**Kick-off: rolling "amoeba" wheel for the desk**

Lecturers who teach linkages want a small model that makes a class look twice: a shape-shifting "amoeba" wheel. Its jointed rim stays a flat oval and circulates as the wheel rolls. Students must be able to see and follow everything that holds the shape. We expect to sell ten a year.

What buyers need:

- **Size:** 200 to 260 mm long at every stage of its roll, at most 110 mm high and 105 mm wide. The outline must always be at least twice as long as it is high.
- **Mass:** no more than 100 g, as it travels in a lecture bag.
- **Rolling:** by hand on a bare table, both ways, without end, and with no power supply. A push of 0.5 N should do. It should come to rest on a flat every 50 mm or less, so that a lecturer can stop and explain.
- **Load:** a light hand of 10 N, resting on the top.
- **Interface:** a 3 mm axle stub or handle on the centre of turning, at either side. Lecturers already have these.
- **Environment:** indoors, from dry heated winters to damp summers (30 to 70% humidity). It mustn't seize in either.
- **Cost:** aim for a works cost of €150, with no more than €200 spent on tooling for the whole product.

We are a small model-making workshop. We have lathes, a mill, a router, filament and resin printers, a laser cutter, a sheet-metal corner and assembly benches. Our suppliers cover moulding, casting, wire forming, rubber, sheet stock and fasteners.

---

**What holds an oval that keeps moving**

The rim has to circulate while its outline stays put. A rigid oval guide inside a chain would do that, but every hinge would rub along it, and the class would see a track. I want a linkage, so each rim hinge gets a spoke, and each spoke runs to its own pin on a crankshaft that floats in the middle.

With throw and spoke in line, a hinge is furthest out; with the spoke folded back over the throw, it is nearest. A throw of 35.1 mm and a spoke of 80.1 mm give 115.2 mm and 45.0 mm. With 5.5 mm rings round the hinges, that is 2 × 115.2 + 5.5 = 236 mm long. When two hinges share each end, the length falls to about 220 mm. The height stays near 96 mm.

I keep to panel counts that divide by four, so that both tips and the middles of both flats come to a hinge together. Eight panels at the 50 mm limit are only 200 mm long when folded flat, with no height left. Sixteen need sixteen throws, and at 7 mm each the crankshaft alone is 16 × 7 + 3 = 115 mm wide. Twelve panels of 45 mm fit both limits.

There are 25 bodies and 36 pins, so the count of freedoms is 3 × 24 − 2 × 36 = 0. The wheel moves only because these lengths close the rim within 0.03 mm in every pose. The 0.2 mm of play in each eye takes up the rest.

**A crankshaft with no shaft**

A straight shaft with discs would be stiffer, but the spokes sweep across the centre. The crankshaft is therefore a stack: end arm, spoke, web, spoke, and so on to the other end arm. Each arm has a 3.0 mm hole on the crank axis for the lecturer's stub.

Stacking the spokes in rim order would give webs only 18 mm long, but the spokes of neighbouring hinges would then sit side by side, and the few on the floor would hold the crankshaft at one edge. I step five hinges at a time. Neighbouring hinges now have their spokes 35 or 49 mm apart across the wheel, and the price is a web of 2 × 35.1 × sin 75° = 67.8 mm.

One web pattern serves all eleven places. Each web lies 15° off the crank's radius, to one side or the other, so each boss has three pairs of key holes at ±15°. Three wires through one hole of each pair fix the angle.

For the pins, a plywood disc would leave about 0.7 mm of wood outside the wires and offer no thrust face. I turn two aluminium journals per pin, 6.8 mm across, nose to nose in the spoke's 7 mm eye. Each has an 8 mm flange, 0.25 mm thick, glued to its web. The spoke has 0.4 mm of side play between the flanges.

A 10 N hand on the top puts an estimated 470 N mm on a crank pin. That is 470 / (3 × 2.3) = 68 N a wire, or 177 MPa of mean shear in 0.7 mm wire. Bending in the holes adds to it, so I use spring-hard stainless and put yield at roughly 770 N mm, still to be tested. The web sees 470 N mm over about 21 mm³, or 22 MPa.

The crankshaft floats, so it leans, and the spokes brush the webs. A spoke riding on a web's shank can stand 0.4 mm behind the face of the far boss and catch on it. Spokes and webs are bevelled 0.7 mm at 30° round both faces. Two bevels meeting take a step of 0.8 mm.

**Plywood, and what damp does to it**

The mass limit picks the sheet. The flat pieces come to about 55 g in plywood of 0.65 g/cm³; in acrylic they would be about 100 g, the whole limit by themselves. The tooling limit rules out moulded panels. Laser-cut plywood needs no tools, and ten wheels a year is a few sheets.

A panel is a 3 mm frame with two tabs a side, glued into two notched rails. Its window takes out 3.6 g; twelve solid panels would add 43 g and break the limit. If all 10 N falls on one 4 mm end bar, the stress is 10 × 77 / 4 / 6 = 32 MPa. All frames are alike, and alternate panels are shifted 6.7 mm sideways so that their rails pass each other.

Each hinge is a 3 mm bamboo dowel through four rail eyes and one spoke eye, all 3.2 mm. With 10 N on a spoke at mid-span, the dowel sees 10 × 70.3 / 4 / 2.65 = 66 MPa. The linkage's leverage may raise that.

Something must hold each spoke in its own plane. Sleeves cut to suit each row would need eleven lengths. Rings 3.5 mm thick, two to a throw, fill every row from one pattern, but at twenty to a dowel they make 240 pieces. So one 21 mm sleeve, printed upright in PLA and drilled out to 3.2 mm, stands in for every six rings in a row: 30 sleeves and 60 rings fill them all. At 5.5 mm across both stand 0.25 mm proud of the rails, and the wheel rolls on them.

Between the shoulders of one panel lie up to 73 mm of rings, sleeves, rail and spoke. At an estimated 1.4% through the thickness, plywood alone would swell by 1.0 mm from winter to summer, while frame and dowel keep their length. The sleeves hardly swell, and leave at most 31 mm of plywood, which swells by 0.4 mm. I leave 0.9 mm in the long row and 0.2 mm beside the rails; what the damp doesn't need takes up scatter in sheet and prints. In ten rows a 0.2 mm polyester shim lies on each side of the spoke. The other two spokes run between two rails. Their long rows need no shim: they would leave only 0.8 mm, and are sanded by 0.1 mm.

**Putting it together, once**

The key holes in webs, arms and journals are drilled in jigs, so that they agree. Each web is made up on the bench with its journals bedded in epoxy between stops 7.00 mm apart, so errors in the sheet don't add up along the stack. Three wires are glued into the front journal and stand out as dowels.

The crankshaft is stacked from the back, with a waxed spoke before each new web. Epoxy goes only into the new web's three holes, from the front, and the wires push the surplus out that way, clear of the spoke.

The panels are then set round it. Each row of rings and sleeves is gauged, and sanded or shimmed. The dowel, with a ring glued on as its head, is fed from the back onto a 0.2 mm feeler. It is glued only in the outermost front rail; glue in the next panel's eyes or the spoke's would lock the hinge. Six hinges also carry a front ring. There are no cables, motors or boards.

**Against the brief**

- Length: met, 220 to 236 mm. Height: met, about 96 mm. Width: met, 94 mm over the dowels.
- Twice as long as high: met, 2.3 at the blunt end of its range.
- Mass: met by calculation. Panels 30, spokes 10, crankshaft 18, sleeves 12, rings 3 and dowels 6 make 79 g; I book 86 g with glue and scatter.
- A flat every 50 mm: met in spacing, 45 mm; whether it always settles there is to be tested. No power supply: met.
- Shape-holding parts in view: met for panels, spokes and webs, as the sides and panels are open; missed for the journals and wires, which are hidden in the spokes' eyes. Nothing cheap uncovers them there, so a loose crank pin, two journals on three wires, is to go in the box with each wheel; it isn't in the model yet. The buyer has still to accept that.
- Stub or handle: met in place and size, a 3.0 mm hole at each side; the fit has no clearance and is to be tested. It may go in only 3 mm, because a spoke sweeps past just behind.
- Push of 0.5 N, both ways without end: to be tested. I expect about 0.1 N, with peaks of 0.3 N, and more on dry joints.
- 10 N on the top: to be tested. Webs and dowels are near their limit there, and a heavier hand may break them.
- Dry to damp: to be tested; 1.1 mm of room against about 0.4 mm of swelling.
- Works cost and tooling: not costed. Cut sheet, one web pattern, one ring and one sleeve for every row and simple jigs serve both. I still expect to miss €150: 261 pieces at a minute each take over 4 hours, which leaves under €35 an hour before material. With rings alone it would be 411 pieces, nearly 7 hours and under €22. The wheel must still be costed, and must lose pieces if it comes out over.

Two more weak spots stay open. The crank bosses clear the rings and sleeves by only about 2.5 mm, so a leaning crankshaft can graze them; pressed down while it rolls, the wheel may have a tight spot. Before release the lean must be measured under a hand, and the bosses or rings made smaller if they touch. And it is glued for good: a broken spoke can't be replaced, and the buyer has still to say whether that will do.

To the buyer: the cost and the crankshaft's lean hold up the wheel's release, and so do your answers to these: may students see the hidden parts beside the wheel instead of in it, and will a wheel do that can't be repaired?

design.py (build123d, millimetres) builds the pieces and their assembly, and ends with product, the parts list, where each made piece names the folder of its shop programs. Its other words: bodies: what moves as one, the first standing still; joins: how the copies of a body hold; joints: a tree, each at 0 in the pose drawn; loops: pins that close a linkage; order: each copy with the way it comes from, and how far; show: about six seconds of the product at work; yearly: how many are made in a year; spec: the ratings, loads, sizes and flows of such a product.

FILE: design.py
"""Amoeba wheel: a rim of twelve hinged panels that stays a flat oval while it runs round a twelve-throw crankshaft."""

import cmath
import math

from build123d import *


# Linkage. Points of its plane are complex numbers, x + z j.
SIDES = 12
PITCH = 45                      # hinge to hinge
THROW = 35.1                    # crank axis to crank pin
SPOKE = 80.1                    # hinge to crank pin; the rim closes within 0.03 in every pose, and the eyes' play takes that up
PIN_STEP = 360 / SIDES          # between the crank pins of neighbouring hinges
SKIP = 5                        # hinges from one spoke to the spoke behind it
WEB = 2 * THROW * math.sin(math.radians(SKIP * PIN_STEP / 2))
FRONT_HINGE = 7                 # carries the front spoke; hinge 1 is at the bottom left, 6 at the right tip
TIP_HINGE = 6
POSE = 6                        # the tip's spoke against its crank throw, degrees
FLOOR_PANEL = 3                 # its rings stand on the table; panel k runs from hinge k to the next

# Stock and fits. The sheet for spokes and webs is sanded to SHEET or up to 0.2 under it.
SHEET = 3
DOWEL_D = 3
DOWEL_PROUD = 0.5               # past the room for a retaining ring
DOWEL_CHAMFER = 0.3
RUN_FIT = 0.2                   # on the diameter of a dowel or a journal
END_PLAY = 0.2                  # beside a swinging rail
GLUE_FIT = 0.1                  # of a retaining ring on its dowel
TAB_FIT = 0.2
EYE_HOLE = DOWEL_D + RUN_FIT

# Rim
RAIL_DEEP = 5
FRAME_LONG = 36
TAB = FRAME_LONG / 3
TAB_PITCH = FRAME_LONG - TAB
END_BORDER = 4                  # beside the dowels
SIDE_BORDER = 4                 # beside the rails
WINDOW_CORNER = 2.5
RING_D = 5.5
SHIM_THICK = 0.2                # on each side of a spoke in a row of rings
ROW_PLAY = 0.9                  # left open in a row, whose rings swell in damp air while frame and dowel don't
FRONT_RINGS = range(1, 7)       # hinges with a retaining ring at the front

# Spokes and webs. The crankshaft floats and leans, so the spokes brush the webs as they pass.
SPOKE_WIDE = 5.4
WEB_WIDE = 6.8
ARM_WIDE = 5.4
BOSS_D = 9.4
NECK_R = 4
AXLE_HOLE = 3
BEVEL = 0.7                     # round both faces of spokes and webs, so that a spoke rides up a web's far boss
BEVEL_ANGLE = 30                # to the face: two bevels take a step of 0.8, twice what the play allows

# Crank pins: two flanged journals nose to nose, and three wires through both and their webs
JOURNAL_BORE = 7
JOURNAL_D = JOURNAL_BORE - RUN_FIT
SIDE_PLAY = 0.4                 # of a spoke between the flanges; at half of this it cocks and binds
FLANGE_D = BOSS_D - 2 * BEVEL   # covers the flat of the boss
FLANGE_THICK = 0.25
GLUE_LINE = 0.05                # under a flange; it grows by what the web lacks in thickness
NOSE_CHAMFER = 0.3              # leads the spoke on; two of them make a groove for wax
JOURNAL_LONG = FLANGE_THICK + (SHEET + SIDE_PLAY) / 2
KEYS = 3
KEY_CIRCLE_R = 2.3
KEY_D = 0.7
KEY_FIT = 0.05                  # the wires slide in and are glued
KEY_HOLE = KEY_D + KEY_FIT
KEY_CHAMFER = 0.15
KEY_SINK = 0.2                  # under each web's face, over which the next spoke sweeps
KEY_OFFSET = 90 - SKIP * PIN_STEP / 2  # between a web and the crank's radius

# Across the wheel: y of front faces, from the front arm
THROW_PITCH = SHEET + 2 * (GLUE_LINE + JOURNAL_LONG)  # over the noses of a web's two journals
KEY_LONG = THROW_PITCH + SHEET - 2 * KEY_SINK
RING_THICK = THROW_PITCH / 2    # two spacer rings from one spoke's plane to the next
SLEEVE_RINGS = 6                # spacer rings that one sleeve stands in for; six leaves the fewest pieces
SLEEVE_LONG = SLEEVE_RINGS * RING_THICK
SPOKE_Y = THROW_PITCH / 2
RAIL_SPAN = (SIDES - 1) * THROW_PITCH
FRAME_WIDE = RAIL_SPAN + SHEET  # over the tabs
PANEL_SHIFT = SHEET + RING_THICK + END_PLAY
PANEL_Y = (SPOKE_Y - PANEL_SHIFT / 2, SPOKE_Y + PANEL_SHIFT / 2)  # even panels lie forward, odd ones back
RAIL_Y = [y + side * RAIL_SPAN for side in (0, 1) for y in PANEL_Y]  # the four rails on a dowel
FRONT_RING_Y = RAIL_Y[0] - SHEET
REAR_RING_Y = RAIL_Y[-1] + SHEET + END_PLAY
MIDDLE_Y = (SIDES * THROW_PITCH + SHEET) / 2
DOWEL_Y = -SHEET - DOWEL_PROUD
DOWEL_LONG = 2 * (MIDDLE_Y - DOWEL_Y)

HINGES = range(1, SIDES + 1)


def hinge_after(k, steps=1):
    return (k + steps - 1) % SIDES + 1


def polar(radius, degrees):
    return cmath.rect(radius, math.radians(degrees))


def linkage(spoke_angle):
    """Hinges and crank pins about the crank axis, with the tip's throw along x and its spoke at that angle."""
    pins = {k: polar(THROW, (TIP_HINGE - k) * PIN_STEP) for k in HINGES}
    hinges = {TIP_HINGE: pins[TIP_HINGE] + polar(SPOKE, spoke_angle)}
    for step in range(1, SIDES):
        k = hinge_after(TIP_HINGE, step)
        last = hinges[hinge_after(k, -1)]
        reach = abs(pins[k] - last)
        corner = math.acos((PITCH**2 + reach**2 - SPOKE**2) / (2 * PITCH * reach))
        hinges[k] = last + cmath.rect(PITCH, cmath.phase(pins[k] - last) - corner)
    return hinges, pins


def standing():
    """The crank axis, hinges and crank pins of the wheel as it stands on its rings."""
    hinges, pins = linkage(POSE)
    left, right = hinges[FLOOR_PANEL], hinges[hinge_after(FLOOR_PANEL)]
    level = abs(right - left) / (right - left)
    axis = 1j * (RING_D / 2 - (left * level).imag)
    return axis, *({k: axis + p * level for k, p in points.items()} for points in (hinges, pins))


AXIS, HINGE, PIN = standing()
STACK = [hinge_after(FRONT_HINGE, SKIP * i) for i in range(SIDES)]  # the spokes' hinges, front to back


def make_frame():
    """A panel's floor: one window, and two tabs on each side."""
    with BuildPart() as frame:
        with BuildSketch():
            Rectangle(FRAME_LONG, FRAME_WIDE - 2 * SHEET)
            with GridLocations(TAB_PITCH, FRAME_WIDE - SHEET, 2, 2):
                Rectangle(TAB, SHEET)
        extrude(amount=SHEET)
        with BuildSketch() as window:
            Rectangle(FRAME_LONG - 2 * END_BORDER, FRAME_WIDE - 2 * SHEET - 2 * SIDE_BORDER)
            chamfer(window.vertices(), WINDOW_CORNER)
        extrude(amount=SHEET, mode=Mode.SUBTRACT)
    return frame.part


def make_rail():
    """A panel's side: an eye at each end, and two notches that open to the tread."""
    with BuildPart() as rail:
        with BuildSketch():
            with Locations((PITCH / 2, 0)):
                SlotCenterToCenter(PITCH, RAIL_DEEP)
            with Locations((PITCH / 2, (SHEET - RAIL_DEEP) / 2)), GridLocations(TAB_PITCH, 0, 2, 1):
                Rectangle(TAB + TAB_FIT, SHEET, mode=Mode.SUBTRACT)
        extrude(amount=SHEET)
        with Locations((0, 0), (PITCH, 0)):
            Hole(EYE_HOLE / 2)
    return rail.part


def bossed_bar(long, wide, bosses):
    """The outline of a round-ended bar along x, with bosses blended into it."""
    with BuildSketch() as outline:
        with Locations((long / 2, 0)):
            SlotCenterToCenter(long, wide)
        with Locations(*[(x, 0) for x in bosses]):
            Circle(BOSS_D / 2)
        necks = [v for v in outline.vertices() if abs(abs(v.Y) - wide / 2) < 1e-6 and 1 < v.X < long - 1]
        fillet(necks, NECK_R)
    return outline.sketch


def make_spoke():
    """The large eye runs on two journals, the small one on a dowel."""
    with BuildPart() as spoke:
        extrude(bossed_bar(SPOKE, SPOKE_WIDE, [0]), amount=SHEET)
        for side in (0, -1):
            face = spoke.faces().sort_by(Axis.Z)[side]
            chamfer(face.edges(), BEVEL, angle=BEVEL_ANGLE, reference=face)
        Hole(JOURNAL_BORE / 2)
        with Locations((SPOKE, 0)):
            Hole(EYE_HOLE / 2)
    return spoke.part


def make_web():
    """Each boss has three pairs of key holes, so that the web fits either way round and either side up."""
    with BuildPart() as web:
        extrude(bossed_bar(WEB, WEB_WIDE, [0, WEB]), amount=SHEET)
        for side in (0, -1):
            face = web.faces().sort_by(Axis.Z)[side]
            chamfer(face.edges(), BEVEL, angle=BEVEL_ANGLE, reference=face)
        for x, inward in ((0, 0), (WEB, 180)):
            for offset in (-KEY_OFFSET, KEY_OFFSET):
                with Locations((x, 0)), PolarLocations(KEY_CIRCLE_R, KEYS, inward + offset):
                    Hole(KEY_HOLE / 2)
    return web.part


def make_end_arm():
    """Leads from the outermost crank pin to a hole on the crank axis, for an axle stub or a handle."""
    with BuildPart() as arm:
        extrude(bossed_bar(THROW, ARM_WIDE, [0]), amount=SHEET)
        with PolarLocations(KEY_CIRCLE_R, KEYS):
            Hole(KEY_HOLE / 2)
        with Locations((THROW, 0)):
            Hole(AXLE_HOLE / 2)
    return arm.part


def make_journal():
    # Half a crank pin, nose at the origin. Its flange is glued on a web, and is the spoke's thrust face
    with BuildPart() as journal:
        with BuildSketch():
            Circle(JOURNAL_D / 2)
        extrude(amount=JOURNAL_LONG)
        chamfer(journal.edges().sort_by(Axis.Z)[0], NOSE_CHAMFER)
        with BuildSketch(Plane.XY.offset(JOURNAL_LONG)):
            Circle(FLANGE_D / 2)
        extrude(amount=-FLANGE_THICK)
        with PolarLocations(KEY_CIRCLE_R, KEYS):
            Hole(KEY_HOLE / 2)
    return journal.part


def make_key_wire():
    """Three of them pass through two webs and their journals, and fix the angle between the webs."""
    with BuildPart() as wire:
        with BuildSketch():
            Circle(KEY_D / 2)
        extrude(amount=KEY_LONG)
        chamfer(wire.edges().filter_by(GeomType.CIRCLE), KEY_CHAMFER)
    return wire.part


def make_dowel():
    """A hinge's pin, glued in the outermost front rail and dry in all other eyes."""
    with BuildPart() as dowel:
        with BuildSketch():
            Circle(DOWEL_D / 2)
        extrude(amount=DOWEL_LONG)
        chamfer(dowel.edges().filter_by(GeomType.CIRCLE), DOWEL_CHAMFER)
    return dowel.part


def ring(bore, thick):
    with BuildPart() as washer:
        with BuildSketch():
            Circle(RING_D / 2)
        extrude(amount=thick)
        Hole(bore / 2)
    return washer.part


def make_spacer_ring():
    """Slides on the dowel. Packed face to face from rail to spoke, the rings keep the spoke in its plane."""
    return ring(EYE_HOLE, RING_THICK)


def make_sleeve():
    """Takes the place of several spacer rings in a long row. Printed upright, and its bore drilled out."""
    return ring(EYE_HOLE, SLEEVE_LONG)


def make_shim():
    # Lies dry beside a spoke. A row that comes out short takes a second one
    return ring(EYE_HOLE, SHIM_THICK)


def make_retaining_ring():
    """Glued on a dowel's end. The rear one is the dowel's head."""
    return ring(DOWEL_D + GLUE_FIT, SHEET)


def lay(at, toward, y, thick=SHEET):
    """The place of a flat piece with its origin at a point, its x toward another and its front face at y."""
    way = toward - at
    return Plane((at.real, y + thick, at.imag), x_dir=(way.real, 0, way.imag), z_dir=(0, -1, 0)).location


def on_dowel(k, y, thick=SHEET):
    return lay(HINGE[k], HINGE[k] + 1, y, thick)


def rail_place(k, side):
    return lay(HINGE[k], HINGE[hinge_after(k)], PANEL_Y[k % 2] + side * RAIL_SPAN)


def frame_place(k):
    return rail_place(k, 0) * Location((PITCH / 2, -RAIL_DEEP / 2, SHEET - FRAME_WIDE / 2), (-90, 0, 0))


def spoke_y(k):
    return SPOKE_Y + STACK.index(k) * THROW_PITCH


def journal_places(k):
    """The front and the rear journal of a crank pin, which meet in the middle of the spoke."""
    noses = lay(PIN[k], AXIS, spoke_y(k), SHEET / 2)
    return [noses, noses * Rot(X=180)]


def key_places(i):
    pin = lay(PIN[STACK[i]], AXIS, i * THROW_PITCH + KEY_SINK, KEY_LONG)
    return [pin * spot for spot in PolarLocations(KEY_CIRCLE_R, KEYS)]


def ring_rows(k):
    """The y of the spacer rings, the sleeves, the shims and the retaining rings on one dowel."""
    layers = sorted([spoke_y(k), *RAIL_Y])
    found = {RING_THICK: [], SLEEVE_LONG: [], SHIM_THICK: []}
    for before, after in zip(layers, layers[1:]):
        count, rest = divmod(after - before - SHEET, RING_THICK)
        shim = [SHIM_THICK] if spoke_y(k) in (before, after) and rest > ROW_PLAY / 2 else []
        sleeves, spacers = divmod(int(count), SLEEVE_RINGS)
        row = [SLEEVE_LONG] * sleeves + [RING_THICK] * spacers
        row = shim + row if before == spoke_y(k) else row + shim
        y = (before + SHEET + after - sum(row)) / 2
        for thick in row:
            found[thick].append(y)
            y += thick
    return *found.values(), [REAR_RING_Y, FRONT_RING_Y] if k in FRONT_RINGS else [REAR_RING_Y]


SPACERS, SLEEVES, SHIMS, END_RINGS = ([(k, y) for k in HINGES for y in ring_rows(k)[kind]] for kind in range(4))

if __name__ == "__main__":
    frame, rail, dowel = make_frame(), make_rail(), make_dowel()
    spacer_ring, sleeve, shim, retaining_ring = make_spacer_ring(), make_sleeve(), make_shim(), make_retaining_ring()
    spoke, web, end_arm, journal, key_wire = make_spoke(), make_web(), make_end_arm(), make_journal(), make_key_wire()
    assembly = Compound(children=[
        *[frame_place(k) * frame for k in HINGES],  # Frame
        *[rail_place(k, side) * rail for k in HINGES for side in (0, 1)],  # Rail
        *[on_dowel(k, DOWEL_Y, DOWEL_LONG) * dowel for k in HINGES],  # Dowel
        *[on_dowel(k, y, RING_THICK) * spacer_ring for k, y in SPACERS],  # Spacer ring
        *[on_dowel(k, y, SLEEVE_LONG) * sleeve for k, y in SLEEVES],  # Sleeve
        *[on_dowel(k, y, SHIM_THICK) * shim for k, y in SHIMS],  # Shim
        *[on_dowel(k, y) * retaining_ring for k, y in END_RINGS],  # Retaining ring
        *[lay(PIN[k], HINGE[k], spoke_y(k)) * spoke for k in HINGES],  # Spoke
        *[lay(PIN[STACK[i - 1]], PIN[STACK[i]], i * THROW_PITCH) * web for i in range(1, SIDES)],  # Web
        lay(PIN[STACK[0]], AXIS, 0) * end_arm,  # End arm-1
        lay(PIN[STACK[-1]], AXIS, SIDES * THROW_PITCH) * end_arm,  # End arm-2
        *[place * journal for k in STACK for place in journal_places(k)],  # Journal
        *[place * key_wire for i in range(SIDES) for place in key_places(i)],  # Key wire
    ])

FRONT, BACK = [0, -1, 0], [0, 1, 0]
CHEEKS = ["End arm-1", *[f"Web-{i}" for i in range(1, SIDES)], "End arm-2"]  # front to back
FROM_FLOOR = [hinge_after(FLOOR_PANEL, n) for n in range(SIDES)]
CIRCUIT = [linkage(angle) for angle in range(360)]
SWING_PLAY = 0.2                # degrees
ROLL_BACK, ROLL_ON = -30, 85    # the crank's turn on its spoke while the wheel rolls two pitches over its floor panel


def point(p, y):
    return [p.real, y, p.imag]


def rails_of(k):
    return [f"Rail-{2 * k - 1}", f"Rail-{2 * k}"]


def journals_of(i):
    return [f"Journal-{2 * i + 1}", f"Journal-{2 * i + 2}"]


def keys_of(i):
    return [f"Key wire-{KEYS * i + n + 1}" for n in range(KEYS)]


def rings_of(k, *kinds):
    """The rings of these kinds on one dowel, back to front."""
    rows = {"Spacer ring": SPACERS, "Sleeve": SLEEVES, "Shim": SHIMS, "Retaining ring": END_RINGS}
    found = [(y, f"{kind}-{n}") for kind in kinds for n, (dowel, y) in enumerate(rows[kind], 1) if dowel == k]
    return [name for _, name in sorted(found, reverse=True)]


def carrier(k):
    """The forward panel at a hinge, in whose front rail the dowel is glued."""
    return hinge_after(k, -(k % 2))


def tread(k):
    """The way that a panel's outer face looks."""
    return -1j * (HINGE[hinge_after(k)] - HINGE[k]) / PITCH


def bend(hinges, k):
    return math.degrees(cmath.phase((hinges[hinge_after(k)] - hinges[k]) / (hinges[k] - hinges[hinge_after(k, -1)])))


def lean(hinges, pins, k):
    """The angle from a panel to the spoke at its first hinge."""
    return math.degrees(cmath.phase((pins[k] - hinges[k]) / (hinges[hinge_after(k)] - hinges[k])))


def swing(angles, drawn):
    """A joint's range over one circuit of the rim, in whole degrees from where it stands."""
    return [math.floor(min(angles) - drawn - SWING_PLAY), math.ceil(max(angles) - drawn + SWING_PLAY)]


def hinge(name, on, moves, at, **more):
    return {"name": name, "type": "hinge", "on": on, "moves": moves, "at": at, "axis": FRONT, **more}


def on_spoke(points, k):
    return point(points[k], spoke_y(k) + SHEET / 2)


# The floor panel comes first and stands still; on the table each panel takes its turn there
bodies = {f"panel {k}": [f"Frame-{k}", *rails_of(k)] for k in FROM_FLOOR}
bodies |= {f"spoke {k}": [f"Spoke-{k}"] for k in HINGES}
bodies["crankshaft"] = CHEEKS + [name for i in range(SIDES) for name in journals_of(i) + keys_of(i)]
for k in HINGES:  # spacer rings, sleeves and shims spin freely, and are counted with their dowel's panel
    bodies[f"panel {carrier(k)}"] += [f"Dowel-{k}", *rings_of(k, "Spacer ring", "Sleeve", "Shim", "Retaining ring")]

joins = [[f"Frame-{k}", name, "glue"] for k in HINGES for name in rails_of(k)]
joins += [[f"Dowel-{k}", name, "glue"] for k in HINGES for name in (rails_of(carrier(k))[0], *rings_of(k, "Retaining ring"))]
joins += [[name, cheek, "glue"] for i in range(SIDES) for name, cheek in zip(journals_of(i), CHEEKS[i:i + 2])]
joins += [[key, name, "glue"] for i in range(SIDES) for key in keys_of(i) for name in journals_of(i) + CHEEKS[i:i + 2]]

# Thirty-six pin joints: twelve in the rim, and one at each end of every spoke.
# None has a stop: the linkage bends each rim hinge from 0 to 70 degrees and back, and the crank pins turn without end.
FIRST = hinge_after(FLOOR_PANEL)
joints = [
    hinge("crank", f"spoke {FIRST}", "crankshaft", on_spoke(PIN, FIRST)),
    hinge(f"spoke eye {FIRST}", f"panel {FIRST}", f"spoke {FIRST}", on_spoke(HINGE, FIRST),
          range=swing([lean(*pose, TIP_HINGE) for pose in CIRCUIT], lean(HINGE, PIN, FIRST))),
    *[hinge(f"rim hinge {k}", f"panel {hinge_after(k, -1)}", f"panel {k}", point(HINGE[k], MIDDLE_Y),
            range=swing([bend(hinges, TIP_HINGE) for hinges, _ in CIRCUIT], bend(HINGE, k))) for k in FROM_FLOOR[1:]],
    *[hinge(f"crank pin {k}", "crankshaft", f"spoke {k}", on_spoke(PIN, k)) for k in HINGES if k != FIRST],
]
loops = [{"between": [f"spoke {k}", f"panel {carrier(k)}"], "at": on_spoke(HINGE, k), "axis": FRONT} for k in HINGES if k != FIRST]
loops.append({"between": [f"panel {FROM_FLOOR[-1]}", f"panel {FLOOR_PANEL}"], "at": point(HINGE[FLOOR_PANEL], MIDDLE_Y), "axis": FRONT})

# Each web is made up on the bench, away from the spokes. Its two journals are bedded in epoxy on waxed jig pins through
# the key holes, between parallel stops THROW_PITCH apart, so neither sheet nor glue adds up along the crankshaft.
# The spare key holes fill with the surplus and back the wires. Three wires are glued into the front journal and stand
# out as dowels; all is wiped and cured.
# The crankshaft is then stacked from the back with its waxed spokes, nose on dry nose, in a jig that holds each boss on
# its throw. Only the next web's three holes take epoxy, from the front, and the wires push the surplus out that way.
order = []
for i in reversed(range(SIDES + 1)):
    steps = [{"put": [CHEEKS[i]]}]
    if i < SIDES:
        steps.append({"put": [journals_of(i)[0]], "from": BACK, "travel": 10})
    if i > 0:
        steps += [{"put": copies, "from": FRONT, "travel": 15} for copies in ([journals_of(i - 1)[1]], keys_of(i - 1))]
    order += [{"group": f"cheek {i}", "steps": steps}, {"put": [f"@cheek {i}"], "from": FRONT, "travel": 15}]
    if i > 0:
        order.append({"put": [f"Spoke-{STACK[i - 1]}"], "from": FRONT, "travel": 15})
for k in FROM_FLOOR:
    front, back = rails_of(k)
    order.append({"group": f"panel {k}", "steps": [
        {"put": [f"Frame-{k}"]}, {"put": [front], "from": FRONT, "travel": 10}, {"put": [back], "from": BACK, "travel": 10}]})
    order.append({"put": [f"@panel {k}"], "from": point(tread(k), 0), "travel": 30})
# Each row of rings is gauged to leave ROW_PLAY of its room, sanded if long or shimmed if short, and laid dry in a comb.
# The dowel, its head glued on and cured, is fed through from the back, onto a feeler of END_PLAY under the head.
# As its tip enters the last rail, a drop of thick wood glue goes into that eye from the front: the dowel pushes the
# surplus outward, away from every running eye, and the front ring goes on over it.
for k in FROM_FLOOR:
    row = rings_of(k, "Spacer ring", "Sleeve", "Shim")
    head, *front_ring = rings_of(k, "Retaining ring")
    outward = tread(k) + tread(hinge_after(k, -1))
    order += [{"put": row[n::2], "from": point(outward / abs(outward), 0), "travel": 20} for n in (0, 1)]
    order.append({"group": f"hinge pin {k}", "steps": [{"put": [f"Dowel-{k}"]}, {"put": [head], "from": BACK, "travel": 10}]})
    order.append({"put": [f"@hinge pin {k}"], "from": BACK, "travel": DOWEL_LONG + 5})
    order += [{"put": [name], "from": FRONT, "travel": 10} for name in front_ring]

# The wheel is pushed by hand, with about 0.1 N: it has no drives, cables or boards, and no payload.
# A light hand on its top puts 470 N mm on a crank pin, whose wires yield at 770; the glued flanges add another 200.
# The slender webs and dowels take no heavier hand. It is a glued desk model, and doesn't come apart.
HAND = 10                       # newtons, on the top panel
product = {
    "name": "Amoeba wheel",
    "yearly": 10,
    "pieces": {
        "Frame": {"folder": "frame", "material": "plywood", "finish": "plywood"},
        "Rail": {"folder": "rail", "material": "plywood", "finish": "plywood"},
        "Dowel": {"folder": "dowel", "material": "bamboo", "finish": "bamboo"},
        "Spacer ring": {"folder": "spacer_ring", "material": "plywood", "finish": "dark brown charred edge"},
        "Sleeve": {"folder": "sleeve", "material": "PLA", "finish": "dark brown plastic"},
        "Retaining ring": {"folder": "retaining_ring", "material": "plywood", "finish": "plywood"},
        "Shim": {"folder": "shim", "material": "PET", "finish": "dark brown plastic"},
        "Spoke": {"folder": "spoke", "material": "plywood", "finish": "plywood"},
        "Web": {"folder": "web", "material": "plywood", "finish": "plywood"},
        "End arm": {"folder": "end_arm", "material": "plywood", "finish": "plywood"},
        "Journal": {"folder": "journal", "material": "aluminium 6061-T6", "finish": "aluminium 6061-T6"},
        "Key wire": {"folder": "key_wire", "material": "stainless spring steel 301", "finish": "stainless steel"},
    },
    "bodies": bodies,
    "joins": joins,
    "joints": joints,
    "loops": loops,
    "order": order,
    "show": [{"move": {"crank": angle}, "seconds": seconds} for angle, seconds in ((ROLL_BACK, 0.7), (ROLL_ON, 2), (ROLL_BACK, 2), (0, 0.8))],
    "spec": {"grams": 86, "size": [236, None, 96],  # estimates, for 3 mm plywood of 0.65 g/cm3
             "loads": [{"on": f"Frame-{hinge_after(FLOOR_PANEL, SIDES // 2)}", "newtons": HAND, "way": [0, 0, -1]}]},
}
